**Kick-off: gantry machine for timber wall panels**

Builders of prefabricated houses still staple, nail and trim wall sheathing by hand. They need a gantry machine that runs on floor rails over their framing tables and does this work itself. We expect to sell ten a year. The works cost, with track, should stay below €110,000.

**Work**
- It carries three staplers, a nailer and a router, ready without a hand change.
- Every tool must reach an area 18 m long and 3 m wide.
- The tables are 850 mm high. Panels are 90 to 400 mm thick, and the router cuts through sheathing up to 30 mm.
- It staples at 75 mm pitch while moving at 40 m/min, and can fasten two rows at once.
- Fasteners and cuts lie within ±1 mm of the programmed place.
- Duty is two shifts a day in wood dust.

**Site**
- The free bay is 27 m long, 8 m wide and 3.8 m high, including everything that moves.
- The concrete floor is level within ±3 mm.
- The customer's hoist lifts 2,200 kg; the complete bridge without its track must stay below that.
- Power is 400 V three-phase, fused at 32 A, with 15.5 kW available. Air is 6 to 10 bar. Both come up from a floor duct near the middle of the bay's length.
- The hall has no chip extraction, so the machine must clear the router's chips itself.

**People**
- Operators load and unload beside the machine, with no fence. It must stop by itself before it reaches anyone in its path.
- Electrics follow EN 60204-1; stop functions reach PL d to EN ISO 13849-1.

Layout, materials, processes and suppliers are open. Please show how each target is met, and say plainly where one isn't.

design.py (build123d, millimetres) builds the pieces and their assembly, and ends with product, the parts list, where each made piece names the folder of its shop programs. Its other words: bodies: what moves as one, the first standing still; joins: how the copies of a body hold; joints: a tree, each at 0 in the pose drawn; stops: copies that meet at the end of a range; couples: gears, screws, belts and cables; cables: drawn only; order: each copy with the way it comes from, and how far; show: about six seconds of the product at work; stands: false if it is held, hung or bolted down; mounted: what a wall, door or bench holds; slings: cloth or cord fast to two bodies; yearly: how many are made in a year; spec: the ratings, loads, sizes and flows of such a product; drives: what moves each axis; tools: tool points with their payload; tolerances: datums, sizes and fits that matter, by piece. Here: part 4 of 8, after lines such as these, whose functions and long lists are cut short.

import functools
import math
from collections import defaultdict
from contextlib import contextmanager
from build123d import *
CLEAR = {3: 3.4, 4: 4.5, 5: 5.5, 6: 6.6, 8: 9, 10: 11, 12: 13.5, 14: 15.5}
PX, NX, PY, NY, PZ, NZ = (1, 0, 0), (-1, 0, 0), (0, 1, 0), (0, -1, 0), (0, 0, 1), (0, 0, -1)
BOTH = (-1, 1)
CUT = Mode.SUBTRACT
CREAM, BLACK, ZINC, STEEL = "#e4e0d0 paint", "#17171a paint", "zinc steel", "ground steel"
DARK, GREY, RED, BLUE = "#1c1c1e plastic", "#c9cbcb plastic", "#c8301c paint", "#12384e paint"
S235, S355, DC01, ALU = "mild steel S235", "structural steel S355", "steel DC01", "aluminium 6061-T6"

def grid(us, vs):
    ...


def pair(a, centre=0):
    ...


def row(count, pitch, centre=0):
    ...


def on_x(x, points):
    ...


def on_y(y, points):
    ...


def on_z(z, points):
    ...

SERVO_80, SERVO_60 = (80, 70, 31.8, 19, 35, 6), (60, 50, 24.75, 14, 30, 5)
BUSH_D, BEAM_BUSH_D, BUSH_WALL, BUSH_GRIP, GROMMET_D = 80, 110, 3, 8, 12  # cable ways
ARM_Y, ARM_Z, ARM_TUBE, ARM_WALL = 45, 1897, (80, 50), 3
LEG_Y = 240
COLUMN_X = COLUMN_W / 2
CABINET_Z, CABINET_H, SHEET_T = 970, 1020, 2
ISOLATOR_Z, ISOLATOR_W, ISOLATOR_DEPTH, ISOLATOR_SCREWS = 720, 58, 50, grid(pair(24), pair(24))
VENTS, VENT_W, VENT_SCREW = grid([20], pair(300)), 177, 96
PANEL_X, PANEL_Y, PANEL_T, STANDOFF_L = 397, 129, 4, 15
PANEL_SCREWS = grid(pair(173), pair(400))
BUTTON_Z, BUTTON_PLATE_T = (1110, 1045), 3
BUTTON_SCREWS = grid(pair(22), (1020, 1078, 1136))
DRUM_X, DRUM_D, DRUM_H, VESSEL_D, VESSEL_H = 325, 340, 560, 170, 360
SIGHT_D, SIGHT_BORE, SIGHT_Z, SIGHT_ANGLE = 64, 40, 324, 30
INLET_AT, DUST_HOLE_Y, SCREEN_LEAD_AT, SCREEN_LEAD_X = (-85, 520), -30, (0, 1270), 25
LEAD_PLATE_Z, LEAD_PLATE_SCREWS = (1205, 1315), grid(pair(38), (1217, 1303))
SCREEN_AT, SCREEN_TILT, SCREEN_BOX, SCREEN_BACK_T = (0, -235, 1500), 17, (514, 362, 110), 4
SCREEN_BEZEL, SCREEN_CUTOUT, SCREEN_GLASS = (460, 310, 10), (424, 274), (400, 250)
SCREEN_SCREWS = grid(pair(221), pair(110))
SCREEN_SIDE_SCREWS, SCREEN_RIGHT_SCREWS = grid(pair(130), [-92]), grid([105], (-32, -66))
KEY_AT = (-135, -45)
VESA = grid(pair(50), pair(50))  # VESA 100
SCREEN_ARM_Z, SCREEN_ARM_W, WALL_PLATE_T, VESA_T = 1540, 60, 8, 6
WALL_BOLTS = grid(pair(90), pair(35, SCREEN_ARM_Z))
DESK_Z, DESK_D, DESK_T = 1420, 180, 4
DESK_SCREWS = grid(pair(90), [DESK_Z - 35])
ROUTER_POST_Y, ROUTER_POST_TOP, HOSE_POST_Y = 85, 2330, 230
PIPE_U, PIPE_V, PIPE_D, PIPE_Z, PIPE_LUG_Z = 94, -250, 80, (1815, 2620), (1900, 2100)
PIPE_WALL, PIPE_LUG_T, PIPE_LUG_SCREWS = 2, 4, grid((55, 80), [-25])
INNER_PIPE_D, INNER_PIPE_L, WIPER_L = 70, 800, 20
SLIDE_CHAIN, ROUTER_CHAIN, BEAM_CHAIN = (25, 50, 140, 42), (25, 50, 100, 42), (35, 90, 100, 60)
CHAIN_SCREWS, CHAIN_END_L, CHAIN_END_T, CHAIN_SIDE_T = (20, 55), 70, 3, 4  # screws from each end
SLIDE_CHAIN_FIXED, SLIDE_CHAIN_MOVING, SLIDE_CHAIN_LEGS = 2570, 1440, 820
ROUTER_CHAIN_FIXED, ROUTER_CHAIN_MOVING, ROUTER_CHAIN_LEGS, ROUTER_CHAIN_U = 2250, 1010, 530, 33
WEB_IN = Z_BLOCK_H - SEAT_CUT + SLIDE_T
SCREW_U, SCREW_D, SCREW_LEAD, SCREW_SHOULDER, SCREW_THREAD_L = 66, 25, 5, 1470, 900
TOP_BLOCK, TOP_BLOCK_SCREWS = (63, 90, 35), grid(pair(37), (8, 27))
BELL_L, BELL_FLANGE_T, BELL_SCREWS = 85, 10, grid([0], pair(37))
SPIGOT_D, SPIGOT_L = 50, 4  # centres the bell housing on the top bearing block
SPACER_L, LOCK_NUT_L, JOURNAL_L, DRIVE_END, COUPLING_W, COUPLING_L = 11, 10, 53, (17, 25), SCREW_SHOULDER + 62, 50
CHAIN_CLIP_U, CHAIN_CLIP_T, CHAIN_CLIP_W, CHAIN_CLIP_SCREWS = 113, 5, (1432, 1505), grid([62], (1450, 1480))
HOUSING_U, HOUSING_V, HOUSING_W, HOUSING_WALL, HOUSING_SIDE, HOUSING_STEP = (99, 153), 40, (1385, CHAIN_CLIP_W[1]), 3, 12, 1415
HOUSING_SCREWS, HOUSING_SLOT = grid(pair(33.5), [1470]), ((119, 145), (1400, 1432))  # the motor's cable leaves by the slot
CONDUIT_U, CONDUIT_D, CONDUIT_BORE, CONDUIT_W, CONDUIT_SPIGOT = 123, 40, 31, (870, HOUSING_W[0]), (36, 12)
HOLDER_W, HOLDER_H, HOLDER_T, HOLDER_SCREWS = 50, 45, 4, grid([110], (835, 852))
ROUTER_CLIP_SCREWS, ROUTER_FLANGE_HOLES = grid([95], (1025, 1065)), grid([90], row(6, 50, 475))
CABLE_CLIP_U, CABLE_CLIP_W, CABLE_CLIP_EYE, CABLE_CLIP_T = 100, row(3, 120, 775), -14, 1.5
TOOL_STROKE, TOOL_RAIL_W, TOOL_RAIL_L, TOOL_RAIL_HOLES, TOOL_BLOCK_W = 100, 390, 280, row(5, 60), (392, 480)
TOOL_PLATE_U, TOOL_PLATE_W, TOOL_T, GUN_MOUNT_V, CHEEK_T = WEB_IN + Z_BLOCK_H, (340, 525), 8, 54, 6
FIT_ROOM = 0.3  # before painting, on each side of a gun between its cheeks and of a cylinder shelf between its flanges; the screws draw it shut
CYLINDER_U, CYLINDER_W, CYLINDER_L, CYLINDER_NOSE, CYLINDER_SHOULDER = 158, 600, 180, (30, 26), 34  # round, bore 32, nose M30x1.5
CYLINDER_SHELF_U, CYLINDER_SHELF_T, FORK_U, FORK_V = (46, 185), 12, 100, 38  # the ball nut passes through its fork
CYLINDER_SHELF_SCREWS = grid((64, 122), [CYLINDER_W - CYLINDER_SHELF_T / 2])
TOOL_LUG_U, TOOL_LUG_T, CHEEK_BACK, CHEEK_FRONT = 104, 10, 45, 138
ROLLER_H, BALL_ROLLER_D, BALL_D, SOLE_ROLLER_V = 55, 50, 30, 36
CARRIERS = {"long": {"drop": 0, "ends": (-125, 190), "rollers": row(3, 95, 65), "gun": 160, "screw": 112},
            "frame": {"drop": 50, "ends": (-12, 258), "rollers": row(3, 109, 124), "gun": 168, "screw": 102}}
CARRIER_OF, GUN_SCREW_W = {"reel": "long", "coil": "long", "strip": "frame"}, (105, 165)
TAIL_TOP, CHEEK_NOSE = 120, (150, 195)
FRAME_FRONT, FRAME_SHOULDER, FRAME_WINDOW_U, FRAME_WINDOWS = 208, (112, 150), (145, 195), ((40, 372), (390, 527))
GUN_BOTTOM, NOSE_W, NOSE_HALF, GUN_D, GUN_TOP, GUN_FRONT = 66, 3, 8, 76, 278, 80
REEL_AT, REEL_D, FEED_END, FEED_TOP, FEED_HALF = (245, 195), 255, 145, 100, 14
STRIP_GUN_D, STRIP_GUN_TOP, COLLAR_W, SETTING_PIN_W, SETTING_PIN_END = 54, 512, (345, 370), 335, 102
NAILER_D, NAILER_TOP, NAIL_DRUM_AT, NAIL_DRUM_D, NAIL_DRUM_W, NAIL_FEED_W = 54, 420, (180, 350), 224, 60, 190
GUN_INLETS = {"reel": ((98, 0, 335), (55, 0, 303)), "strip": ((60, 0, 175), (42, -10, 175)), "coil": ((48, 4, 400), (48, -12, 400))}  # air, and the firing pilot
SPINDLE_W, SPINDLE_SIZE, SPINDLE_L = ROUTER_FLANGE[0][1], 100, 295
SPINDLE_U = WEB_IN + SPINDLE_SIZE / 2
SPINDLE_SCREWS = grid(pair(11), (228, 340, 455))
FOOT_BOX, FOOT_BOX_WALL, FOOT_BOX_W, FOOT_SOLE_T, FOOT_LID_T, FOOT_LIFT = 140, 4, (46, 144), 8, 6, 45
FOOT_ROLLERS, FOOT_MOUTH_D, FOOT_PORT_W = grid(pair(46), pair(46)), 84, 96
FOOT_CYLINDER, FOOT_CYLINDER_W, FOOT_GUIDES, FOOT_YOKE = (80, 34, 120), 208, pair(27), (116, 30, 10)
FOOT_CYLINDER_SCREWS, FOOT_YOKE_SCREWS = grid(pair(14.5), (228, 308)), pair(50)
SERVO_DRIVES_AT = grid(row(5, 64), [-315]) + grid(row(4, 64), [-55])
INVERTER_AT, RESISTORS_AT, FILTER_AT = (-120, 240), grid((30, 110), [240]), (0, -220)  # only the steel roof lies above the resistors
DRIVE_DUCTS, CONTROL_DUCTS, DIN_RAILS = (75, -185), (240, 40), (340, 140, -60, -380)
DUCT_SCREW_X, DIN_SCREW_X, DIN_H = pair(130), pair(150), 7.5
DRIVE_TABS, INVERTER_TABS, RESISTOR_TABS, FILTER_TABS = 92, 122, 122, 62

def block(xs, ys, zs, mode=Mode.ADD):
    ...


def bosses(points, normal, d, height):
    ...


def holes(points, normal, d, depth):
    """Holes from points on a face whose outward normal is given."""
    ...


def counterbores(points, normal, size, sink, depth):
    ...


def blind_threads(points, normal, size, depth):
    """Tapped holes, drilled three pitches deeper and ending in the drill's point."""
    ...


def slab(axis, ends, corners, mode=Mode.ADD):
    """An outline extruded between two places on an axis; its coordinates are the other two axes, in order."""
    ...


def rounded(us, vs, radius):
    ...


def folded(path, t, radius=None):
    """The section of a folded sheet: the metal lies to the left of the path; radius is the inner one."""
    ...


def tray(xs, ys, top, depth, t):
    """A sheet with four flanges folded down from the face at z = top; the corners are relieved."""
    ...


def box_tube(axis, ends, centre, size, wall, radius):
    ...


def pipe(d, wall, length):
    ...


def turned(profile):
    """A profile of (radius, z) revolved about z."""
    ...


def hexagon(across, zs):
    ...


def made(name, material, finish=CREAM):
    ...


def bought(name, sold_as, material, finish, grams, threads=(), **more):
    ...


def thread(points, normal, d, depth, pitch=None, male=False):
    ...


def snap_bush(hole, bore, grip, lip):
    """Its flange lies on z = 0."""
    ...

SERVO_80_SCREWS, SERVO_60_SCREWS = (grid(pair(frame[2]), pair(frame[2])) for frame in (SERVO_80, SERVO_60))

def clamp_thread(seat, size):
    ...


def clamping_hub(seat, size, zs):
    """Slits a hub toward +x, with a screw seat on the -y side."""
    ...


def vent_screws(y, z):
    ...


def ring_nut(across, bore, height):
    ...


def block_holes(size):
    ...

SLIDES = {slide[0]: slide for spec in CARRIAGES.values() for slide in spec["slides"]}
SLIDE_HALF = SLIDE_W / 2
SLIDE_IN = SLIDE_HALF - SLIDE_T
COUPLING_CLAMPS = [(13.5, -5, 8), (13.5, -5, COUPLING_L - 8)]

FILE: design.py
@bought("Bellows coupling", "bellows coupling 40 x 50, clamping hubs 17 and 14, 10 N m", "aluminium", STEEL, 110, [t for seat in COUPLING_CLAMPS for t in clamp_thread(seat, 4)])
def make_bellows_coupling():
    folds = [(r, 16 + 1.5 * k) for k, r in enumerate([16, 19] * 6 + [16])]
    with BuildPart() as part:
        turned([(DRIVE_END[0] / 2, 0), (20, 0), (20, 16), *folds, (20, 34), (20, COUPLING_L), (SERVO_60[3] / 2, COUPLING_L), (SERVO_60[3] / 2, 34), (14, 34), (14, 16), (DRIVE_END[0] / 2, 16)])
        for seat in COUPLING_CLAMPS:
            clamping_hub(seat, 4, pair(8, seat[2]))
    return part.part


@bought("Bell housing", "motor bell housing for a 60 servo frame, 85 long, spigot 50", "aluminium", "#b5b5b2 steel", 420, thread(on_z(BELL_L, SERVO_60_SCREWS), PZ, 5, 13))
def make_bell_housing():
    with BuildPart() as part:
        slab("z", (0, BELL_FLANGE_T), rounded(pair(30), pair(TOP_BLOCK[1] / 2), 5))
        slab("z", (BELL_FLANGE_T, BELL_L), rounded(pair(30), pair(30), 5))
        bosses([(0, 0, 0)], NZ, SPIGOT_D - 0.03, SPIGOT_L)
        holes([(0, 0, BELL_L)], PZ, SERVO_60[1] + 0.04, 5)
        holes([(0, 0, BELL_L)], PZ, 45, BELL_L + SPIGOT_L)
        holes([(x, y, z + COUPLING_W - SCREW_SHOULDER - TOP_BLOCK[2]) for x, y, z in COUPLING_CLAMPS], PY, 9, 30)  # reach the clamping screws
        holes(on_z(BELL_L, SERVO_60_SCREWS), PZ, 5, 13)
        holes(on_z(BELL_FLANGE_T, BELL_SCREWS), PZ, CLEAR[6], BELL_FLANGE_T)
    return part.part


SLIDE_CHAIN_SCREWS = grid([0], [SLIDE_CHAIN_MOVING + s for s in CHAIN_SCREWS])
ROUTER_CHAIN_V = ROUTER_POST_Y - SLIDES["router"][2]
ROUTER_CHAIN_SCREWS = grid([ROUTER_CHAIN_V], [ROUTER_CHAIN_MOVING + s for s in CHAIN_SCREWS])


@made("Stapler chain clip", S235)
def make_stapler_chain_clip():
    t = CHAIN_CLIP_T
    with BuildPart() as part:
        slab("z", CHAIN_CLIP_W, folded([(CHAIN_CLIP_U, -45), (CHAIN_CLIP_U, SLIDE_IN), (48, SLIDE_IN)], t))
        holes(on_x(CHAIN_CLIP_U, SLIDE_CHAIN_SCREWS), PX, 5, t)
        holes(on_x(CHAIN_CLIP_U, HOUSING_SCREWS), PX, 4, t)
        holes(on_y(SLIDE_IN, CHAIN_CLIP_SCREWS), PY, 5, t)
    return part.part


@made("Chain end housing", "PA12", "#ecece6 plastic")
def make_chain_end_housing():
    """Covers the chain's moving end, and gathers its lines into the conduit."""
    (back, front), (low, high), (spigot, floor) = HOUSING_U, HOUSING_W, CONDUIT_SPIGOT
    with BuildPart() as part:
        slab("y", pair(HOUSING_V), [(back, low), (front, low, 20), (front, high, 3), (CHAIN_CLIP_U, high), (CHAIN_CLIP_U, HOUSING_STEP), (back, HOUSING_STEP)])
        slab("x", HOUSING_U, [(-HOUSING_V, low, 16), (HOUSING_V, low, 16), (HOUSING_V, high), (-HOUSING_V, high)], Mode.INTERSECT)
        inside = (back + HOUSING_WALL, front - HOUSING_WALL)
        slab("y", pair(HOUSING_V - HOUSING_SIDE), [(inside[0], low + floor), (inside[1], low + floor, 10), (inside[1], high), (inside[0], high)], CUT)
        holes([(CONDUIT_U, 0, low)], NZ, spigot + 0.5, floor + 5)
        slab("y", (0, HOUSING_V), rounded(*HOUSING_SLOT, 6), CUT)
        holes(on_x(front, HOUSING_SCREWS), PX, CLEAR[4], front - CHAIN_CLIP_U)
    return part.part


@bought("Slide conduit", "polyamide protective conduit 40, bore 31, 515 long between push-in end sleeves of 36", "PA6", DARK, 190)
def make_slide_conduit():
    length, r, (spigot, reach) = CONDUIT_W[1] - CONDUIT_W[0], CONDUIT_D / 2, CONDUIT_SPIGOT
    end = [(CONDUIT_BORE / 2, -reach), (spigot / 2 - 1, -reach), (spigot / 2, 1 - reach), (spigot / 2, 0), (r + 2, 0), (r + 2, 14), (r, 16)]
    with BuildPart() as part:
        turned(end + [(radius, length - z) for radius, z in end[::-1]])
    return part.part


@made("Conduit holder", S235)
def make_conduit_holder():
    top, low = CONDUIT_W[0], CONDUIT_W[0] - HOLDER_H
    with BuildPart() as part:
        slab("x", pair(HOLDER_W / 2, CONDUIT_U), folded([(SLIDE_IN, low), (SLIDE_IN, top), (-SLIDE_IN, top), (-SLIDE_IN, low)], HOLDER_T))
        holes([(CONDUIT_U, 0, top)], PZ, CONDUIT_SPIGOT[0] + 0.5, HOLDER_T)
        for side in BOTH:
            holes(on_y(side * SLIDE_IN, HOLDER_SCREWS), (0, side, 0), 5, HOLDER_T)
    return part.part


@made("Router cable clip", S235)
def make_router_cable_clip():
    """The router's chain ends behind it."""
    back, t = ROUTER_CHAIN_U + ROUTER_CHAIN[0], CHAIN_CLIP_T
    with BuildPart() as part:
        slab("z", (ROUTER_CHAIN_MOVING, ROUTER_CHAIN_MOVING + CHAIN_END_L + 10), folded([(back, ROUTER_CHAIN_V + 28), (back, SLIDE_HALF), (112, SLIDE_HALF)], t))
        holes(on_x(back, ROUTER_CHAIN_SCREWS), NX, 5, t)
        holes(on_y(SLIDE_HALF + t, ROUTER_CLIP_SCREWS), PY, CLEAR[5], t)
    return part.part


CABLE_CLIP_V = 5 + CABLE_CLIP_T


@bought("Cable clip", "nylon P-clip for a 10 cable, eye M5", "PA6", DARK, 2)
def make_cable_clip():
    """Lies on y = 0; the cable runs along z."""
    with BuildPart() as part:
        block((CABLE_CLIP_EYE - 6, 0), (0, CABLE_CLIP_T), pair(5))
        bosses([(0, CABLE_CLIP_V, -5)], PZ, 2 * CABLE_CLIP_V + 0.4, 10)
        block(pair(10), (-1, 0), pair(5), CUT)
        holes([(0, CABLE_CLIP_V, 5)], PZ, 10.1, 10)
        holes([(CABLE_CLIP_EYE, CABLE_CLIP_T, 0)], PY, CLEAR[5], CABLE_CLIP_T)
    return part.part


# ================================================================ tool carriers and their cylinders
TOOL_IN = GUN_MOUNT_V + FIT_ROOM
TOOL_V, TOOL_FACE = TOOL_IN + CHEEK_T, TOOL_PLATE_U + TOOL_T
TOOL_BLOCK_SCREWS = [(v, w + dw) for w in TOOL_BLOCK_W for dw, v in block_holes(20)]
ROD_NUT_H, NOSE_NUT_H, ROD_HOLE = 5, 8, 11.5  # the rod finds its own line before both its nuts are tightened
LUG_TOP = CYLINDER_W - CYLINDER_SHOULDER - ROD_NUT_H - 1


def sole_top(carrier):
    return ROLLER_H + TOOL_T - CARRIERS[carrier]["drop"]


def gun_screws(carrier, origin=0):
    spec = CARRIERS[carrier]
    return grid([spec["screw"] - origin], [w - spec["drop"] for w in GUN_SCREW_W])


@made("Cylinder shelf", S235)
def make_cylinder_shelf():
    (back, front), edge, ws = CYLINDER_SHELF_U, CHEEK_FRONT - 2, (CYLINDER_W - CYLINDER_SHELF_T, CYLINDER_W)
    half = SLIDE_IN - FIT_ROOM
    with BuildPart() as part:
        slab("z", ws, [(back, -half), (edge, -half), (front, -22, 12), (front, 22, 12), (edge, half), (back, half)])
        slab("z", ws, rounded((0, FORK_U), pair(FORK_V), 6), CUT)
        holes([(CYLINDER_U, 0, CYLINDER_W)], PZ, CYLINDER_NOSE[0] + 0.5, CYLINDER_SHELF_T)
        for side in BOTH:
            blind_threads(on_y(side * half, CYLINDER_SHELF_SCREWS), (0, side, 0), 6, 13)
    return part.part


CYLINDER = "round air cylinder, bore 32, stroke 100, nose M30x1.5, cushioned, with two reed switches and pilot-check fittings"
PISTON_TOP, PISTON_L, ROD_THREAD_L, CYLINDER_PORTS, CYLINDER_PORT_V = 160, 30, 22, (14, CYLINDER_L - 14), 35


@bought("Tool cylinder", CYLINDER, "aluminium", BLACK, 420, thread([(0, 0, -CYLINDER_NOSE[1])], NZ, *CYLINDER_NOSE, 1.5, male=True))
def make_tool_cylinder():
    nose, reach = CYLINDER_NOSE[0] / 2, CYLINDER_NOSE[1]
    with BuildPart() as part:
        turned([(0, -reach), (nose, -reach), (nose, 0), (19, 0), (19, 28), (17.5, 30), (17.5, CYLINDER_L - 30), (19, CYLINDER_L - 28), (19, CYLINDER_L, 2), (0, CYLINDER_L)])
        bosses(on_y(0, grid([0], CYLINDER_PORTS)), PY, 14, CYLINDER_PORT_V)  # the fittings hold the head when the air is dumped
        holes([(0, 0, PISTON_TOP)], PZ, 32, TOOL_STROKE + PISTON_L)
        holes([(0, 0, -reach)], NZ, 12.08, 60)
    return part.part


@bought("Piston rod", CYLINDER, "stainless steel 420", "chrome", 200, thread([(0, 0, -CYLINDER_SHOULDER)], PZ, 10, ROD_THREAD_L, 1.25, male=True))
def make_piston_rod():
    tip, under = -CYLINDER_SHOULDER - ROD_THREAD_L, PISTON_TOP - PISTON_L
    with BuildPart() as part:
        turned([(0, tip), (5, tip), (5, -CYLINDER_SHOULDER), (6, -CYLINDER_SHOULDER), (6, under), (15.96, under), (15.96, PISTON_TOP), (0, PISTON_TOP)])
    return part.part


@bought("Nose nut", "thin hex nut M30x1.5, 41 across flats", "steel", ZINC, 45, thread([(0, 0, 0)], NZ, CYLINDER_NOSE[0], NOSE_NUT_H, 1.5))
def make_nose_nut():
    return ring_nut(41, CYLINDER_NOSE[0], NOSE_NUT_H)


@bought("Rod nut", "thin hex nut M10x1.25, 16 across flats", "steel", ZINC, 5, thread([(0, 0, 0)], NZ, 10, ROD_NUT_H, 1.25))
def make_rod_nut():
    return ring_nut(16, 10, ROD_NUT_H)


@made("Tool plate", S235)
def make_tool_plate():
    with BuildPart() as part:
        block((TOOL_PLATE_U, TOOL_FACE), pair(TOOL_IN), TOOL_PLATE_W)
        holes(on_x(TOOL_FACE, TOOL_BLOCK_SCREWS), PX, CLEAR[5], TOOL_T)
    return part.part


def carrier_top(front):
    """Lies between the cheeks and takes the piston rod; front is the outline of its outer end on the +v side."""
    side = [(TOOL_LUG_U, TOOL_IN), *front]
    with BuildPart() as part:
        slab("z", (LUG_TOP - TOOL_LUG_T, LUG_TOP), side + [(u, -v, *radius) for u, v, *radius in side[::-1]])
        holes([(CYLINDER_U, 0, LUG_TOP)], PZ, ROD_HOLE, TOOL_LUG_T)
    return part.part


@made("Tool lug", S235)
def make_tool_lug():
    return carrier_top([(CHEEK_FRONT, TOOL_IN), (CYLINDER_SHELF_U[1], 16, 10)])


@made("Frame bridge", S235)
def make_frame_bridge():
    return carrier_top([(FRAME_FRONT, TOOL_IN)])


def cheek(carrier, front, windows=()):
    """Front is its outline from the sole's outer end to the top."""
    (back, tip), low, tail = CARRIERS[carrier]["ends"], sole_top(carrier), TAIL_TOP - CARRIERS[carrier]["drop"]
    with BuildPart() as part:
        slab("y", pair(CHEEK_T / 2), [(back, low), (tip, low), *front, (CHEEK_BACK, LUG_TOP, 8), (CHEEK_BACK, tail, 10), (back, tail, 5)])
        for ws in windows:
            slab("y", pair(CHEEK_T / 2), rounded(FRAME_WINDOW_U, ws, 6), CUT)
        holes(on_y(CHEEK_T / 2, gun_screws(carrier)), PY, CLEAR[8], CHEEK_T)
    return part.part


@made("Long cheek", S235)
def make_long_cheek():
    tip, (low, high) = CARRIERS["long"]["ends"][1], CHEEK_NOSE
    return cheek("long", [(tip, low, 10), (tip - 30, high, 10), (CHEEK_FRONT, high, 8), (CHEEK_FRONT, LUG_TOP)])


@made("Frame cheek", S235)
def make_frame_cheek():
    tip, (low, high) = CARRIERS["frame"]["ends"][1], FRAME_SHOULDER
    return cheek("frame", [(tip, low, 10), (tip - 32, high, 10), (FRAME_FRONT, high, 6), (FRAME_FRONT, LUG_TOP)], FRAME_WINDOWS)


def sole(carrier):
    spec, top = CARRIERS[carrier], sole_top(carrier)
    with BuildPart() as part:
        slab("z", (top - TOOL_T, top), rounded(spec["ends"], pair(TOOL_V), 3))
        slab("z", (top - TOOL_T, top), rounded((spec["gun"] - 20, spec["ends"][1] + 20), pair(FEED_HALF), 6), CUT)  # open to the front for the nose
        holes(on_z(top, grid(spec["rollers"], pair(SOLE_ROLLER_V))), PZ, 10, TOOL_T)
    return part.part


@made("Long sole", S235)
def make_long_sole():
    return sole("long")


@made("Frame sole", S235)
def make_frame_sole():
    return sole("frame")


def ball_roller(d, height, ball, stud):
    """Hangs under z = 0. Ball and cup are one piece"""
    rim = 0.3 * ball - height
    with BuildPart() as part:
        turned([(0, rim), (0.57 * ball, rim), (d / 2, rim + 0.16 * d), (d / 2, -8, 0.06 * d), (0, -8)])
        hexagon(3 * stud, (-8, 0))
        bosses([(0, 0, 0)], PZ, stud, TOOL_T)
        with Locations((0, 0, ball / 2 - height)):
            Sphere(ball / 2)
    return part.part


@bought("Ball roller", "ball transfer unit 50, ball 30, stud M10, 3.5 kN", "bearing steel", "#4a4b4c steel", 520, thread([(0, 0, 0)], NZ, 10, TOOL_T, male=True))
def make_ball_roller():
    return ball_roller(BALL_ROLLER_D, ROLLER_H, BALL_D, 10)


# ================================================================ guns: origin on the gun's axis, at the foot of the long carriers, 50 above that of the frame
STAPLER = "automatic air stapler for staple wire on a reel, remote fired, 6 bar, 10 staples a second"
STRIP_STAPLER = "slim automatic air stapler, remote fired, 6 bar, with strip magazine and depth setting"
NAILER = "automatic air coil nailer, remote fired, 6 bar, with a drum for 1000 nails"
GUN_CAP_H, GUN_CAP_SCREWS, REEL_ARM_T, FEED_SCREWS, GUN_MOUNT = 25, grid(pair(22), pair(22)), 5, grid((85, 110), [86]), 16


def mount_threads(carrier):
    return [(on_y(side * GUN_MOUNT_V, gun_screws(carrier, CARRIERS[carrier]["gun"])), (0, side, 0), 8, 14) for side in BOTH]


def nose_and_mount(carrier):
    """What all guns have: the nose with its channel, and a block that is screwed between the cheeks."""
    (x, low), (_, high) = gun_screws(carrier, CARRIERS[carrier]["gun"])
    tip, root = (w - CARRIERS[carrier]["drop"] for w in (NOSE_W, GUN_BOTTOM))
    slab("y", pair(NOSE_HALF), [(-6, tip), (6, tip), (14, root), (-14, root)])
    block(pair(1), pair(6), (tip, root), CUT)
    slab("y", pair(GUN_MOUNT_V), rounded(pair(GUN_MOUNT, x), (low - GUN_MOUNT, high + GUN_MOUNT), 4))
    block((x, 0), pair(20), (low - GUN_MOUNT, high + GUN_MOUNT))
    for group in mount_threads(carrier):
        holes(*group)


def threads(groups):
    return [t for group in groups for t in thread(*group)]


FIRING_VALVE_T, FIRING_VALVE_SCREWS, FEED_COVER_T, FEED_COVER_SCREWS, LATCH_STUD = 30, grid([0], (220, 260)), 12, grid((98, 122), [0]), (8, 12)
STAPLER_THREADS = [(on_z(GUN_TOP, GUN_CAP_SCREWS), PZ, 5, 14), (on_y(FEED_HALF, FEED_SCREWS), PY, 6, 2 * FEED_HALF),
                   (on_x(GUN_FRONT, FIRING_VALVE_SCREWS), PX, 5, 14), (on_z(FEED_TOP, FEED_COVER_SCREWS), PZ, 4, 9)]
REEL_AXLE_THREAD = (on_y(-FEED_HALF, [REEL_AT]), NY, LATCH_STUD[0], LATCH_STUD[1] + 4)


@bought("Stapler body", STAPLER, "aluminium", "#bdbcb6 paint", 3000, threads(STAPLER_THREADS + mount_threads("long")))
def make_stapler_body():
    r = GUN_D / 2
    with BuildPart() as part:
        turned([(0, GUN_BOTTOM), (r - 16, GUN_BOTTOM), (r - 8, 90), (r - 8, 170, 30), (r, 200, 30), (r, GUN_TOP), (0, GUN_TOP)])
        slab("y", pair(24), [(0, 120), (45, 120, 15), (GUN_FRONT, 190, 30), (GUN_FRONT, GUN_TOP), (0, GUN_TOP)])  # air chamber
        slab("y", pair(FEED_HALF), [(0, GUN_BOTTOM), (FEED_END - 20, GUN_BOTTOM), (FEED_END, FEED_TOP - 15), (FEED_END, FEED_TOP), (0, FEED_TOP)])  # feed track
        nose_and_mount("long")
        for group in STAPLER_THREADS:
            holes(*group)
    return part.part


@bought("Stapler cap", STAPLER, "aluminium", "#d8401e paint", 450)
def make_stapler_cap():
    r, top = GUN_D / 2 + 2, GUN_TOP + GUN_CAP_H
    with BuildPart() as part:
        slab("z", (GUN_TOP, top), [(-r, -r, r - 4), (25, -r, 40), (GUN_FRONT, -25, 6), (GUN_FRONT, 25, 6), (25, r, 40), (-r, r, r - 4)])
        chamfer(part.edges().group_by(Axis.Z)[-1], 2)
        counterbores(on_z(top, GUN_CAP_SCREWS), PZ, 5, 6, GUN_CAP_H)
    return part.part


@bought("Firing valve", STAPLER, "aluminium", BLACK, 300)
def make_firing_valve():
    x, _, top = GUN_INLETS["reel"][0]
    with BuildPart() as part:
        slab("y", pair(FEED_HALF), rounded((GUN_FRONT, GUN_FRONT + FIRING_VALVE_T), (130, top - 35), 5))
        bosses([(x, 0, top)], NZ, 22, 40)  # air inlet
        counterbores(on_x(GUN_FRONT + FIRING_VALVE_T, FIRING_VALVE_SCREWS), PX, 5, 6, FIRING_VALVE_T)
    return part.part


@bought("Feed cover", STAPLER, "steel", BLACK, 250)
def make_feed_cover():
    """Holds the staple wire down on the track; the wire runs in over the roller at its end."""
    roller = (FEED_END - 13, -FEED_HALF, FEED_TOP - 8)
    with BuildPart() as part:
        block((GUN_D / 2 - 7, FEED_END - 10), pair(FEED_HALF), (FEED_TOP, FEED_TOP + FEED_COVER_T))
        counterbores(on_z(FEED_TOP + FEED_COVER_T, FEED_COVER_SCREWS), PZ, 4, 7, FEED_COVER_T)
        bosses([roller], NY, 48, 10)
        holes([(roller[0], roller[1] - 10, roller[2])], NY, 26, 4)
    return part.part


@bought("Reel arm", STAPLER, "steel", "#d8401e paint", 450, thread(*REEL_AXLE_THREAD))
def make_reel_arm():
    x, w = REEL_AT
    with BuildPart() as part:
        slab("y", (FEED_HALF, FEED_HALF + REEL_ARM_T), [(70, 74, 4), (125, 74, 10), (x + 28, w - 8, 10), (x + 6, w + 26, 10), (70, 112, 4)])
        bosses([(x, -FEED_HALF, w)], PY, 20, 2 * FEED_HALF)
        holes(on_y(FEED_HALF + REEL_ARM_T, FEED_SCREWS), PY, CLEAR[6], REEL_ARM_T)
        holes(*REEL_AXLE_THREAD)
    return part.part


@bought("Staple reel", STAPLER, "steel", "#8f8b80 paint", 2200)
def make_staple_reel():
    r = REEL_D / 2
    with BuildPart() as part:
        side = [(10.05, FEED_HALF - 0.1), (20, FEED_HALF - 0.1), (20, 12), (r, 12), (r, 10), (r - 25, 10)]
        turned(side + [(radius, -z) for radius, z in side[::-1]])
    return part.part


@bought("Reel latch", STAPLER, "aluminium", BLACK, 60, thread([(0, 0, 0)], PZ, *LATCH_STUD, male=True))
def make_reel_latch():
    """Screws off the end of the axle for a change of reel."""
    with BuildPart() as part:
        slab("z", (0, 8), rounded(pair(11), pair(60), 8))
        bosses([(0, 0, 0)], PZ, 32, 12)
        bosses([(0, 0, 0)], NZ, *LATCH_STUD)
    return part.part


SETTING_PIN_D, SETTING_PIN_SEAT, COLLAR_H = 10, 15, COLLAR_W[1] - COLLAR_W[0]
SETTING_PIN_THREAD = ([(STRIP_GUN_D / 2, 0, SETTING_PIN_W)], PX, SETTING_PIN_D, STRIP_GUN_D / 2 - SETTING_PIN_SEAT + 3)
STRIP_GUN_THREADS = threads(mount_threads("frame") + [SETTING_PIN_THREAD]) + thread([(0, 0, COLLAR_W[1])], PZ, STRIP_GUN_D, COLLAR_H, 1.5, male=True)


@bought("Strip stapler body", STRIP_STAPLER, "aluminium", "#a9aba9 paint", 3900, STRIP_GUN_THREADS)
def make_strip_stapler_body():
    r, bottom, (x, _, inlet) = STRIP_GUN_D / 2, GUN_BOTTOM - CARRIERS["frame"]["drop"], GUN_INLETS["strip"][0]
    (back, _), (_, high) = gun_screws("frame", CARRIERS["frame"]["gun"])
    magazine = (high + GUN_MOUNT, SETTING_PIN_W - 5)
    with BuildPart() as part:
        turned([(0, bottom), (r - 9, bottom), (r, bottom + 22), (r, STRIP_GUN_TOP - 24), (r + 2, STRIP_GUN_TOP - 22), (r + 2, STRIP_GUN_TOP, 6), (0, STRIP_GUN_TOP)])
        slab("y", pair(18), rounded((0, x + 14), (inlet - 30, inlet), 4))  # firing valve
        nose_and_mount("frame")
        slab("z", magazine, rounded((back - 10, -r - 6), pair(FEED_HALF), 3))  # the magazine stands behind the barrel
        block((back + 8, -r - 6), pair(7), (magazine[0] + 20, magazine[1]), CUT)
        holes(*SETTING_PIN_THREAD)
    return part.part


@bought("Depth collar", STRIP_STAPLER, "steel", BLACK, 180, thread([(0, 0, COLLAR_H)], PZ, STRIP_GUN_D, COLLAR_H, 1.5))
def make_depth_collar():
    with BuildPart() as part:
        pipe(STRIP_GUN_D + 10, 5, COLLAR_H)
    return part.part


@bought("Setting pin", STRIP_STAPLER, "steel", ZINC, 70, thread([(0, 0, 0)], NZ, SETTING_PIN_D, 16, male=True))
def make_setting_pin():
    """Locks the depth collar."""
    r, length = SETTING_PIN_D / 2, SETTING_PIN_END - SETTING_PIN_SEAT
    with BuildPart() as part:
        turned([(0, 0), (r, 0), (r, length - 32), (r + 3, length - 30), (r + 3, length, 3), (0, length)])
    return part.part


NAIL_FEED_X = NAILER_D / 2 + 3


@bought("Nailer body", NAILER, "aluminium", "#5c2620 paint", 3300, threads(mount_threads("long")))
def make_nailer_body():
    r, (x, _, inlet) = NAILER_D / 2, GUN_INLETS["coil"][0]
    with BuildPart() as part:
        turned([(0, GUN_BOTTOM), (r - 7, GUN_BOTTOM), (r, 88), (r, 300), (r + 5, 315), (r + 5, NAILER_TOP, 10), (0, NAILER_TOP)])
        slab("y", pair(18), rounded((0, x + 14), (inlet - 35, inlet), 4))  # firing valve
        block((0, NAIL_FEED_X), pair(10), (GUN_BOTTOM, NAIL_FEED_W + 20))  # the nails run down here
        nose_and_mount("long")
    return part.part


@bought("Nail drum", NAILER, "PA6-GF30", DARK, 2600)
def make_nail_drum():
    """With its feed arm, and a full coil."""
    (x, w), half = NAIL_DRUM_AT, NAIL_DRUM_W / 2
    with BuildPart() as part:
        bosses([(x, -half, w)], PY, NAIL_DRUM_D, NAIL_DRUM_W)
        chamfer(part.edges().filter_by(GeomType.CIRCLE), 5)
        bosses([(x, -half - 8, w)], PY, 40, NAIL_DRUM_W + 16)  # hub, and the lid's knob
        slab("y", pair(10), [(NAIL_FEED_X, NAIL_FEED_W - 14), (115, NAIL_FEED_W - 14, 15), (150, w - 90), (120, w - 80), (100, NAIL_FEED_W + 14, 10), (NAIL_FEED_X, NAIL_FEED_W + 14)])
    return part.part


# ================================================================ router
SPINDLE = "router spindle motor 3.5 kW, 400 V, 18000 rpm, 1.9 N m, air cooled, ER32 collet, with speed encoder"
SPINDLE_PLUG = (SPINDLE_U + SPINDLE_SIZE / 2 + 15, 42, SPINDLE_W + SPINDLE_L - 50)
SPINDLE_NOSE_W, SPINDLE_NOSE_D, COLLET_W, COLLET_L, CUTTER_D, CUTTER_L = 100, 70, 56, 40, 16, 95
SPINDLE_SHAFT_TOP = SPINDLE_W + SPINDLE_L - 17

@bought("Spindle", SPINDLE, "aluminium", "#c9c9c4 paint", 6500, thread(on_x(WEB_IN, SPINDLE_SCREWS), NX, 8, 14))
def make_spindle():
    half, top = SPINDLE_SIZE / 2, SPINDLE_W + SPINDLE_L
    with BuildPart() as part:
        slab("z", (SPINDLE_W, top), rounded(pair(half, SPINDLE_U), pair(half), 6))
        bosses([(SPINDLE_U, 0, top)], PZ, 92, 55)  # fan cowl
        bosses([(SPINDLE_U, 0, SPINDLE_W)], NZ, SPINDLE_NOSE_D, SPINDLE_W - SPINDLE_NOSE_W)
        block((SPINDLE_U + half, SPINDLE_U + half + 30), pair(28), (top - 90, top - 10))  # terminal box
        bosses([SPINDLE_PLUG], NY, 20, 14)
        holes([(SPINDLE_U, 0, SPINDLE_NOSE_W)], NZ, 35.1, SPINDLE_SHAFT_TOP + 2 - SPINDLE_NOSE_W)
        holes([(SPINDLE_U, 0, SPINDLE_W + 50)], NZ, 62, 200)
        holes(on_x(WEB_IN, SPINDLE_SCREWS), NX, 8, 14)
    return part.part


@bought("Spindle rotor", SPINDLE, "steel", STEEL, 3500, thread([(0, 0, COLLET_W + 8)], NZ, 40, 16, 1.5, male=True))
def make_spindle_rotor():
    low, high, top = SPINDLE_W + 50.1, SPINDLE_W + 249.9, SPINDLE_SHAFT_TOP
    with BuildPart() as part:
        turned([(16, COLLET_W + 8), (20, COLLET_W + 8), (20, COLLET_W + 24), (17.5, COLLET_W + 24), (17.5, low), (30.5, low), (30.5, high), (17.5, high), (17.5, top), (0, top),
                (0, COLLET_W + COLLET_L + 3), (11.5, COLLET_W + COLLET_L + 3), (11.5, COLLET_W + COLLET_L)])
    return part.part


@bought("Collet", "shrink-fit collet ER32, for a 16 shank", "tool steel", STEEL, 130)
def make_collet():
    """Shrunk on the cutter's shank"""
    bore = (CUTTER_D - 0.03) / 2
    with BuildPart() as part:
        turned([(bore, 0), (13, 0), (16, 5), (16, 8), (11.5, COLLET_L), (bore, COLLET_L)])
    return part.part


@bought("Collet nut", "collet clamping nut for ER32, M40x1.5", "steel", "blackened steel", 160, thread([(0, 0, 22)], PZ, 40, 16, 1.5))
def make_collet_nut():
    with BuildPart() as part:
        turned([(13, 0), (22, 0), (25, 3), (25, 22), (20, 22), (20, 5), (16, 5)])
    return part.part


@bought("Router cutter", "carbide router cutter 16 x 50, two flutes, shank 16", "tool steel", STEEL, 125)
def make_router_cutter():
    r = CUTTER_D / 2
    with BuildPart() as part:
        bosses([(0, 0, 0)], PZ, CUTTER_D, CUTTER_L)
        for side in BOTH:
            slab("z", (0, 50), [(side * 2.5, 0), (side * (r + 1), -side), (side * (r + 1), side * r), (side * 2.5, side * r)], CUT)
    return part.part


# the pressure foot: origin on the spindle's axis, at the cutter's tip
FOOT_BOX_R, FOOT_LID_TOP = 2 * FOOT_BOX_WALL, FOOT_BOX_W[1] + FOOT_LID_T
FOOT_CYLINDER_V, BEND_R = SLIDE_HALF + FOOT_CYLINDER[1] / 2, -PIPE_V - FOOT_BOX / 2
FOOT_LID_SCREWS = grid(FOOT_YOKE_SCREWS, pair(FOOT_CYLINDER_V))


@made("Router foot box", S235)
def make_router_foot_box():
    with BuildPart() as part:
        box_tube("z", FOOT_BOX_W, (0, 0), (FOOT_BOX, FOOT_BOX), FOOT_BOX_WALL, FOOT_BOX_R)
        holes([(PIPE_U - SPINDLE_U, -FOOT_BOX / 2, FOOT_PORT_W)], NY, INNER_PIPE_D - 2 * PIPE_WALL, FOOT_BOX_WALL)
    return part.part


@made("Router foot sole", S235)
def make_router_foot_sole():
    """With the foot drawn up, the collet nut stands under it for a change of cutter."""
    top = FOOT_BOX_W[0]
    with BuildPart() as part:
        slab("z", (top - FOOT_SOLE_T, top), rounded(pair(FOOT_BOX / 2), pair(FOOT_BOX / 2), FOOT_BOX_R))
        holes([(0, 0, top)], PZ, FOOT_MOUTH_D, FOOT_SOLE_T)
        holes(on_z(top, FOOT_ROLLERS), PZ, 8, FOOT_SOLE_T)
    return part.part


@made("Router foot lid", S235)
def make_router_foot_lid():
    with BuildPart() as part:
        slab("z", (FOOT_BOX_W[1], FOOT_LID_TOP), rounded(pair(FOOT_BOX / 2), pair(FOOT_CYLINDER_V + FOOT_YOKE[1] / 2), FOOT_BOX_R))
        holes([(0, 0, FOOT_LID_TOP)], PZ, SPINDLE_NOSE_D + 2, FOOT_LID_T)
        holes(on_z(FOOT_LID_TOP, FOOT_LID_SCREWS), PZ, 6, FOOT_LID_T)
    return part.part


@bought("Small ball roller", "ball transfer unit 34, ball 22, stud M8, 1.8 kN", "bearing steel", "#4a4b4c steel", 170, thread([(0, 0, 0)], NZ, 8, TOOL_T, male=True))
def make_small_ball_roller():
    return ball_roller(34, FOOT_BOX_W[0] - FOOT_SOLE_T, 22, 8)


@bought("Dust bend", "steel tube bend 70 x 2, 90 degrees, R180, weld ends", "mild steel S235", CREAM, 950)
def make_dust_bend():
    """Leads the chips from the foot into the telescopic pipe. It begins at the origin, toward -y"""
    with BuildPart() as part:
        with BuildSketch(Plane.XZ):
            Circle(INNER_PIPE_D / 2)
            Circle(INNER_PIPE_D / 2 - PIPE_WALL, mode=CUT)
        revolve(axis=Axis((0, 0, BEND_R), NX), revolution_arc=90)
    return part.part


@made("Inner dust pipe", S235)
def make_inner_dust_pipe():
    with BuildPart() as part:
        pipe(INNER_PIPE_D, PIPE_WALL, INNER_PIPE_L)
    return part.part


GUIDED_CYLINDER = "guided air cylinder, bore 20, stroke 45, two guide rods 12 in ball bushes, with mounting plate"
FOOT_PISTON, FOOT_PORTS_W = (FOOT_CYLINDER_W + 14, FOOT_CYLINDER_W + 28), (FOOT_CYLINDER_W + 14, FOOT_CYLINDER_W + 90)


@bought("Foot cylinder", GUIDED_CYLINDER, "aluminium", BLACK, 620)
def make_foot_cylinder():
    (width, t, length), low = FOOT_CYLINDER, FOOT_CYLINDER_W
    with BuildPart() as part:
        slab("z", (low, low + length), rounded(pair(width / 2), pair(t / 2), 3))
        holes([(0, 0, FOOT_PISTON[0])], NZ, 20, FOOT_PISTON[1] + FOOT_LIFT - FOOT_PISTON[0])
        holes([(0, 0, low)], NZ, 10.08, FOOT_PISTON[0] - low)
        holes(on_z(low, grid(FOOT_GUIDES, [0])), NZ, 12.06, length)
        holes(on_y(t / 2, FOOT_CYLINDER_SCREWS), PY, CLEAR[5], t)
    return part.part


@bought("Foot cylinder yoke", GUIDED_CYLINDER, "steel", "#77777a steel", 520)
def make_foot_cylinder_yoke():
    (length, width, t), top = FOOT_YOKE, FOOT_LID_TOP + FOOT_YOKE[2]
    with BuildPart() as part:
        slab("z", (FOOT_LID_TOP, top), rounded(pair(length / 2), pair(width / 2), 4))
        turned([(0, top), (5, top), (5, FOOT_PISTON[0]), (9.96, FOOT_PISTON[0]), (9.96, FOOT_PISTON[1]), (0, FOOT_PISTON[1])])
        bosses(on_z(top, grid(FOOT_GUIDES, [0])), PZ, 12, FOOT_CYLINDER[2])
        holes(on_z(top, grid(FOOT_YOKE_SCREWS, [0])), PZ, CLEAR[6], t)
    return part.part


# ================================================================ screen: its face on z = 0, y up
SCREEN_HALF, SCREEN_DEPTH = (SCREEN_BOX[0] / 2, SCREEN_BOX[1] / 2), SCREEN_BOX[2]
COLUMN_FACE = LEG_Y - COLUMN_X
TILT = math.radians(SCREEN_TILT)
VESA_BACK = SCREEN_DEPTH + VESA_T
VESA_Y = (SCREEN_ARM_Z - SCREEN_AT[2] + VESA_BACK * math.sin(TILT)) / math.cos(TILT)
SCREEN_ARM_L = COLUMN_FACE - WALL_PLATE_T - SCREEN_AT[1] - VESA_Y * math.sin(TILT) - VESA_BACK * math.cos(TILT)
VESA_SCREWS = [(x, VESA_Y + y) for x, y in VESA]
BUTTON_D, BUTTON_HOLE = 22, 22.3


@made("Screen housing", DC01)
def make_screen_housing():
    x, y = SCREEN_HALF
    with BuildPart() as part:
        tray(pair(x), pair(y), 0, SCREEN_DEPTH, SHEET_T)
        slab("z", (-SHEET_T, 0), rounded(pair(SCREEN_CUTOUT[0] / 2), pair(SCREEN_CUTOUT[1] / 2), 2), CUT)
        holes(on_z(0, SCREEN_SCREWS), PZ, CLEAR[4], SHEET_T)
        holes(on_x(x, SCREEN_SIDE_SCREWS), PX, CLEAR[4], 2 * x)
        holes(on_x(x, SCREEN_RIGHT_SCREWS), PX, CLEAR[4], SHEET_T)
        holes(on_x(-x, [KEY_AT]), NX, BUTTON_HOLE, SHEET_T)
        holes([(SCREEN_LEAD_X, -y, -40)], NY, GROMMET_D, SHEET_T)
    return part.part


@made("Screen back", S235)
def make_screen_back():
    x, y = (half - SHEET_T for half in SCREEN_HALF)
    with BuildPart() as part:
        slab("y", pair(y - 0.5), folded([(-x, 32 - SCREEN_DEPTH), (-x, -SCREEN_DEPTH), (x, -SCREEN_DEPTH), (x, 32 - SCREEN_DEPTH)], SCREEN_BACK_T))
        holes(on_x(x, SCREEN_SIDE_SCREWS), PX, 4, 2 * x)
        holes(on_z(-SCREEN_DEPTH, VESA_SCREWS), NZ, CLEAR[4], SCREEN_BACK_T)
        holes([(0, VESA_Y, -SCREEN_DEPTH)], NZ, 40, SCREEN_BACK_T)
    return part.part


PANEL_PC = "panel PC with 19 inch display, 24 V 45 W"
PC_DEPTH, GLASS_SEAT, GLASS_TAPE_T, GLASS_T, GLASS_ROOM = 55, 5, 1, 3, 1.5


@bought("Panel PC", PANEL_PC, "aluminium", "#dedbd0 paint", 4800, thread(on_z(0, SCREEN_SCREWS), NZ, 4, 8))
def make_panel_pc():
    width, height, t = SCREEN_BEZEL
    with BuildPart() as part:
        slab("z", (0, t), rounded(pair(width / 2), pair(height / 2), 8))
        chamfer(part.edges().group_by(Axis.Z)[-1], 3)
        slab("z", (-PC_DEPTH, 0), rounded(pair(SCREEN_CUTOUT[0] / 2 - 1), pair(SCREEN_CUTOUT[1] / 2 - 1), 3))
        block(*[pair(size / 2 + GLASS_ROOM) for size in SCREEN_GLASS], (GLASS_SEAT, t), CUT)
        holes(on_z(0, SCREEN_SCREWS), NZ, 4, 8)
    return part.part


@bought("Touch glass", "capacitive touch glass 400 x 250 x 3", "glass", "#3b3c3c plastic", 700)
def make_touch_glass():
    with BuildPart() as part:
        block(*[pair(size / 2) for size in SCREEN_GLASS], (0, GLASS_T))
    return part.part


@bought("Glass tape", "double-sided foam tape 10 x 1, die-cut frame", "foam", "black rubber", 6)
def make_glass_tape():
    with BuildPart() as part:
        for inset, mode in ((0, Mode.ADD), (10, CUT)):
            block(*[pair(size / 2 - inset) for size in SCREEN_GLASS], (0, GLASS_TAPE_T), mode)
    return part.part


@made("Screen plate", S235)
def make_screen_plate():
    with BuildPart() as part:
        slab("z", (-VESA_T, 0), rounded(pair(62), pair(62), 8))
        holes(on_z(0, VESA), PZ, 4, VESA_T)
        holes([(0, 0, 0)], PZ, 40, VESA_T)
    return part.part


@made("Screen arm", S235)
def make_screen_arm():
    half = SCREEN_ARM_W / 2
    lean = 2 * half * math.tan(TILT)
    with BuildPart() as part:
        box_tube("y", (-SCREEN_ARM_L - lean, 0), (0, 0), (SCREEN_ARM_W, SCREEN_ARM_W), ARM_WALL, 2 * ARM_WALL)
        slab("x", pair(half), [(-SCREEN_ARM_L - lean, -2 * half), (lean - SCREEN_ARM_L, 2 * half), (-SCREEN_ARM_L - lean, 2 * half)], CUT)
    return part.part


@made("Wall plate", S235)
def make_wall_plate():
    with BuildPart() as part:
        slab("y", (-WALL_PLATE_T, 0), rounded(pair(108), pair(52, SCREEN_ARM_Z), 8))
        holes(on_y(0, WALL_BOLTS), PY, CLEAR[6], WALL_PLATE_T)
        holes([(0, 0, SCREEN_ARM_Z)], PY, 40, WALL_PLATE_T)
    return part.part


@made("Desk shelf", S235, "#3a3835 paint")
def make_desk_shelf():
    with BuildPart() as part:
        slab("x", pair(125), folded([(0, DESK_Z - 60), (0, DESK_Z), (-DESK_D, DESK_Z)], DESK_T))
        holes(on_y(0, DESK_SCREWS), PY, CLEAR[6], DESK_T)
    return part.part


@made("Button plate", DC01, "#77746a paint")
def make_button_plate():
    middle = sum(BUTTON_Z) / 2
    with BuildPart() as part:
        with BuildSketch(Plane.XZ):
            with Locations((0, middle)):
                SlotOverall(150, 64, rotation=90)
        extrude(amount=BUTTON_PLATE_T)
        holes(on_y(0, grid([0], BUTTON_Z)), PY, BUTTON_HOLE, BUTTON_PLATE_T)
        holes(on_y(0, BUTTON_SCREWS), PY, CLEAR[4], BUTTON_PLATE_T)
    return part.part


@made("Lead plate", DC01, "#77746a paint")
def make_lead_plate():
    with BuildPart() as part:
        slab("y", (-BUTTON_PLATE_T, 0), rounded(pair(50), LEAD_PLATE_Z, 3))
        holes(on_y(0, [SCREEN_LEAD_AT]), PY, GROMMET_D, BUTTON_PLATE_T)
        holes(on_y(0, LEAD_PLATE_SCREWS), PY, CLEAR[4], BUTTON_PLATE_T)
    return part.part


@bought("Grommet", "cable grommet for a 12 hole in sheet up to 3, bore 5", "rubber", "black rubber", 1)
def make_grommet():
    return snap_bush(GROMMET_D, 5.2, BUTTON_PLATE_T, 2)


BUTTON_THREAD, BUTTON_BACK, BUTTON_COLLAR_H = thread([(0, 0, 0)], PZ, BUTTON_D, 14, 1.5, male=True), 42, 8


def button_barrel(collar):
    with BuildPart() as part:
        turned([(0, -BUTTON_BACK), (9.5, -BUTTON_BACK), (9.5, -14), (BUTTON_D / 2, -14), (BUTTON_D / 2, 0), (collar / 2, 0), (collar / 2, BUTTON_COLLAR_H, 2), (0, BUTTON_COLLAR_H)])
    return part.part


STOP_BUTTON, RESET_BUTTON = "emergency stop button 22, mushroom 40, twist release, 2 NC contacts", "push button 22, flush, 1 NO contact 24 V"


@bought("Stop button body", STOP_BUTTON, "PA6", "#d9b310 plastic", 35, BUTTON_THREAD)
def make_stop_button_body():
    return button_barrel(36)


@bought("Stop button head", STOP_BUTTON, "PA6", "#cf2418 plastic", 12)
def make_stop_button_head():
    with BuildPart() as part:
        turned([(0, 0), (12, 0), (12, 10), (20, 10), (20, 24, 7), (0, 24)])
    return part.part


@bought("Reset button body", RESET_BUTTON, "PA6", "#2b2b2d plastic", 25, BUTTON_THREAD)
def make_reset_button_body():
    return button_barrel(30)


@bought("Reset button cap", RESET_BUTTON, "PA6", "#1f6f9c plastic", 3)
def make_reset_button_cap():
    with BuildPart() as part:
        turned([(0, 0), (12, 0), (12, 4, 1.5), (0, 4)])
    return part.part


@bought("Key switch", "key switch 22, two positions, 24 V, with key", "zinc", "#38383a steel", 60, BUTTON_THREAD)
def make_key_switch():
    with BuildPart() as part:
        add(button_barrel(30))
        slab("y", pair(1.2), [(-4, BUTTON_COLLAR_H), (4, BUTTON_COLLAR_H), (11, 18), (11, 36, 6), (-11, 36, 6), (-11, 18)])
    return part.part


@bought("Button nut", "ring nut M22x1.5, 28 across flats", "PA6", DARK, 2, thread([(0, 0, 0)], NZ, BUTTON_D, 6, 1.5))
def make_button_nut():
    return ring_nut(28, BUTTON_D, 6)


# ================================================================ switchgear: the mounting plates face +z, y up
def tabs(places, reach):
    return [(x, y + dy) for x, y in places for dy in pair(reach)]


def mounting_plate(screws):
    with BuildPart() as part:
        slab("z", (-PANEL_T, 0), rounded(pair(185), pair(450), 5))
        holes(on_z(0, PANEL_SCREWS), PZ, CLEAR[6], PANEL_T)
        holes(on_z(0, screws), PZ, 4, PANEL_T)
        holes([(*EARTH_STUD, 0)], PZ, CLEAR[6], PANEL_T)
    return part.part


EARTH_STUD = (150, -435)
DRIVE_PLATE_SCREWS = tabs(SERVO_DRIVES_AT, DRIVE_TABS) + tabs([INVERTER_AT], INVERTER_TABS) + tabs(RESISTORS_AT, RESISTOR_TABS) + grid(DUCT_SCREW_X, DRIVE_DUCTS)
CONTROL_PLATE_SCREWS = tabs([FILTER_AT], FILTER_TABS) + grid(DUCT_SCREW_X, CONTROL_DUCTS) + grid(DIN_SCREW_X, DIN_RAILS)


@made("Drive mounting plate", "galvanised steel DX51D", ZINC)
def make_drive_mounting_plate():
    return mounting_plate(DRIVE_PLATE_SCREWS)


@made("Control mounting plate", "galvanised steel DX51D", ZINC)
def make_control_mounting_plate():
    return mounting_plate(CONTROL_PLATE_SCREWS)


TAB_T, DUCT_T, DIN_T = 3, 2, 1


def plate_unit(width, reach, depth, ribs):
    """A case with a screw tab above and below, cooling slots in its top and plugs on its front."""
    half = reach - 10
    with BuildPart() as part:
        slab("z", (0, TAB_T), rounded(pair(width / 2), pair(reach + 8), 3))
        slab("z", (TAB_T, depth), rounded(pair(width / 2), pair(half), 2))
        for x in row(ribs, (width - 10) / ribs):
            block(pair(1.5, x), (half - 4, half), (15, depth - 15), CUT)
        for y in pair(half / 2):
            block(pair(10), pair(half / 3, y), (depth, depth + 12))
        holes(on_z(TAB_T, tabs([(0, 0)], reach)), PZ, CLEAR[4], TAB_T)
    return part.part


DRIVE_DEPTH, INVERTER_DEPTH, RESISTOR_DEPTH, FILTER_DEPTH = 160, 150, 40, 70


@bought("Servo drive", "servo drive 400 V, 3.5 A rated, 10.5 A peak, EtherCAT, safe torque off, brake output", "PC-ABS", "#2a2c30 plastic", 1300)
def make_servo_drive():
    return plate_unit(56, DRIVE_TABS, DRIVE_DEPTH, 4)


@bought("Spindle inverter", "frequency inverter 400 V, 4 kW, 9 A, EtherCAT, encoder input, brake chopper, 24 V logic, safe torque off", "PC-ABS", "#45484d plastic", 2600)
def make_spindle_inverter():
    return plate_unit(120, INVERTER_TABS, INVERTER_DEPTH, 8)


@bought("Brake resistor", "brake resistor 100 ohm 300 W in an aluminium case, with thermal switch", "aluminium", "anodised aluminium", 700)
def make_brake_resistor():
    return plate_unit(60, RESISTOR_TABS, RESISTOR_DEPTH, 4)


@bought("Mains filter", "three-phase mains filter 400 V 32 A", "steel", ZINC, 1400)
def make_mains_filter():
    return plate_unit(160, FILTER_TABS, FILTER_DEPTH, 1)


@bought("Wiring duct", "slotted wiring duct 40 x 60, 330 long", "PVC", "#8d9094 plastic", 130)
def make_wiring_duct():
    with BuildPart() as part:
        block(pair(165), pair(20), (0, 60))
        block(pair(165), pair(20 - DUCT_T), (DUCT_T, 60), CUT)
        for x in row(10, 32):
            block(pair(4, x), pair(20), (12, 60), CUT)
        holes(on_z(DUCT_T, grid(DUCT_SCREW_X, [0])), PZ, CLEAR[4], DUCT_T)
    return part.part


@bought("Top-hat rail", "top-hat rail EN 60715, 35 x 7.5, 330 long", "galvanised steel", ZINC, 110)
def make_top_hat_rail():
    side = [(13.5, 0), (13.5, DIN_H - DIN_T), (17.5, DIN_H - DIN_T), (17.5, DIN_H), (12.5, DIN_H), (12.5, DIN_T)]
    with BuildPart() as part:
        slab("x", pair(165), side + [(-y, z) for y, z in side[::-1]])
        holes(on_z(DIN_T, grid(DIN_SCREW_X, [0])), PZ, CLEAR[4], DIN_T)
    return part.part


# height, depth and width of the units that snap on the rails
RAIL_UNITS = {"Motion controller": (100, 95, 130), "Input and output block": (100, 70, 140), "Safety relay": (100, 114, 45), "Power supply": (124, 125, 85),
              "Contactor": (80, 92, 45), "Motor breaker": (90, 85, 45), "Circuit protector": (90, 100, 54), "Circuit breaker": (84, 72, 54), "Terminal block": (60, 48, 270)}


def rail_unit(name):
    height, depth, width = RAIL_UNITS[name]
    half, top = height / 2, DIN_H + depth
    side = [(17.55, DIN_H), (17.55, DIN_H - DIN_T), (17, DIN_H - DIN_T), (17, DIN_H - DIN_T - 0.5), (18, 3), (19, 3), (19, DIN_H + 12), (20.5, DIN_H + 12), (20.5, DIN_H),
            (half, DIN_H), (half, top - 22), (half - 14, top - 22), (half - 14, top)]
    with BuildPart() as part:
        slab("x", pair(width / 2), side + [(-y, z) for y, z in side[::-1]])
        holes(on_z(top - 22, grid(row(min(int(width // 15), 9), 15), pair(half - 7))), PZ, 6, 6)  # terminals
    return part.part


@bought("Motion controller", "EtherCAT motion controller, 24 V 20 W, with radio port", "PC", "#bfc1c2 plastic", 650)
def make_motion_controller():
    return rail_unit("Motion controller")


@bought("Input and output block", "EtherCAT terminals 24 V, 32 inputs, 16 outputs 0.5 A", "PC", "#bfc1c2 plastic", 480)
def make_input_and_output_block():
    return rail_unit("Input and output block")


@bought("Safety relay", "configurable two-channel safety relay 24 V, 20 safe inputs, timed outputs, monitored reset", "PC", "#e2c018 plastic", 300)
def make_safety_relay():
    return rail_unit("Safety relay")


@bought("Power supply", "power supply 400 V to 24 V 20 A", "aluminium", "anodised aluminium", 1200)
def make_power_supply():
    return rail_unit("Power supply")


@bought("Contactor", "contactor 400 V 32 A, coil 24 V with suppressor, mirror contact", "PA6", "#55585c plastic", 530)
def make_contactor():
    return rail_unit("Contactor")


@bought("Motor breaker", "motor-protective circuit breaker, 3 poles, 400 V, 4 to 6.3 A", "PA6", "#55585c plastic", 290)
def make_motor_breaker():
    return rail_unit("Motor breaker")


@bought("Circuit protector", "electronic fuse 24 V, four channels of 2 to 10 A", "PC", "#bfc1c2 plastic", 170)
def make_circuit_protector():
    return rail_unit("Circuit protector")


ISOLATOR, ISOLATOR_PLATE_T = "main switch, 3 poles and an earth terminal, 400 V 40 A, panel mounted, plate 64 x 64, padlockable", 6


@bought("Isolator", ISOLATOR, "PA6", DARK, 190, thread(on_z(-SHEET_T, ISOLATOR_SCREWS), PZ, 4, 12))
def make_isolator():
    """The column cover lies between z = 0 and this body."""
    with BuildPart() as part:
        slab("z", (-SHEET_T - ISOLATOR_DEPTH, -SHEET_T), rounded(pair(ISOLATOR_W / 2), pair(ISOLATOR_W / 2), 3))
        holes(on_z(-SHEET_T, ISOLATOR_SCREWS), PZ, 4, 12)
        holes([(0, 0, -SHEET_T)], PZ, 6, 15)
    return part.part


@bought("Isolator handle", ISOLATOR, "PA6", "#c8301c plastic", 45)
def make_isolator_handle():
    """Plate and grip are one piece"""
    with BuildPart() as part:
        slab("z", (0, ISOLATOR_PLATE_T), rounded(pair(32), pair(32), 4))
        bosses([(0, 0, ISOLATOR_PLATE_T)], PZ, 38, 8)
        slab("z", (ISOLATOR_PLATE_T, 32), rounded(pair(6), pair(22), 5))
        bosses([(0, 0, 0)], NZ, 6, 15)
        holes(on_z(ISOLATOR_PLATE_T, ISOLATOR_SCREWS), PZ, CLEAR[4], ISOLATOR_PLATE_T)
    return part.part


@bought("Circuit breaker", "circuit breaker, 3 poles, 400 V, C16", "PA6", "#e4e4e0 plastic", 340)
def make_circuit_breaker():
    return rail_unit("Circuit breaker")


@bought("Terminal block", "row of 44 feed-through and earth terminals 6 mm2", "PA6", "#9a9a94 plastic", 560)
def make_terminal_block():
    return rail_unit("Terminal block")


VENT_T, FAN_DEPTH = 5, 80


def vent(depth):
    half = VENT_W / 2 - 0.5
    with BuildPart() as part:
        slab("z", (0, VENT_T), rounded(pair(VENT_SCREW + 8), pair(VENT_SCREW + 8), 5))
        slab("z", (-depth, 0), rounded(pair(half), pair(half), 3))
        holes([(0, 0, 0)], PZ, VENT_W - 8, depth - 3)
        for y in row(9, 14):
            block(pair(56), pair(5, y), (-depth, VENT_T), CUT)
        holes(on_z(VENT_T, vent_screws(0, 0)), PZ, CLEAR[4], VENT_T)
    return part.part


@bought("Filter fan", "filter fan 24 V 12 W, 120 m3/h, cut-out 177", "ABS", GREY, 900)
def make_filter_fan():
    return vent(FAN_DEPTH)


@bought("Outlet filter", "outlet filter, cut-out 177", "ABS", GREY, 280)
def make_outlet_filter():
    return vent(18)


# ================================================================ dust extractor and air inlet
EXTRACTOR = "dust extractor 400 V with a 50 litre drum, a filter vessel and a 2.2 kW brushless high-speed turbine on top"
DRUM_LUG_T, VESSEL_X, VESSEL_INLET_Z, SIGHT_SEAT = 4, -20, 310, DRUM_D / 2 + 2
SIGHT_WAY = (math.cos(math.radians(SIGHT_ANGLE)), math.sin(math.radians(SIGHT_ANGLE)), 0)
SIGHT_AT = (SIGHT_SEAT * SIGHT_WAY[0], SIGHT_SEAT * SIGHT_WAY[1], SIGHT_Z)
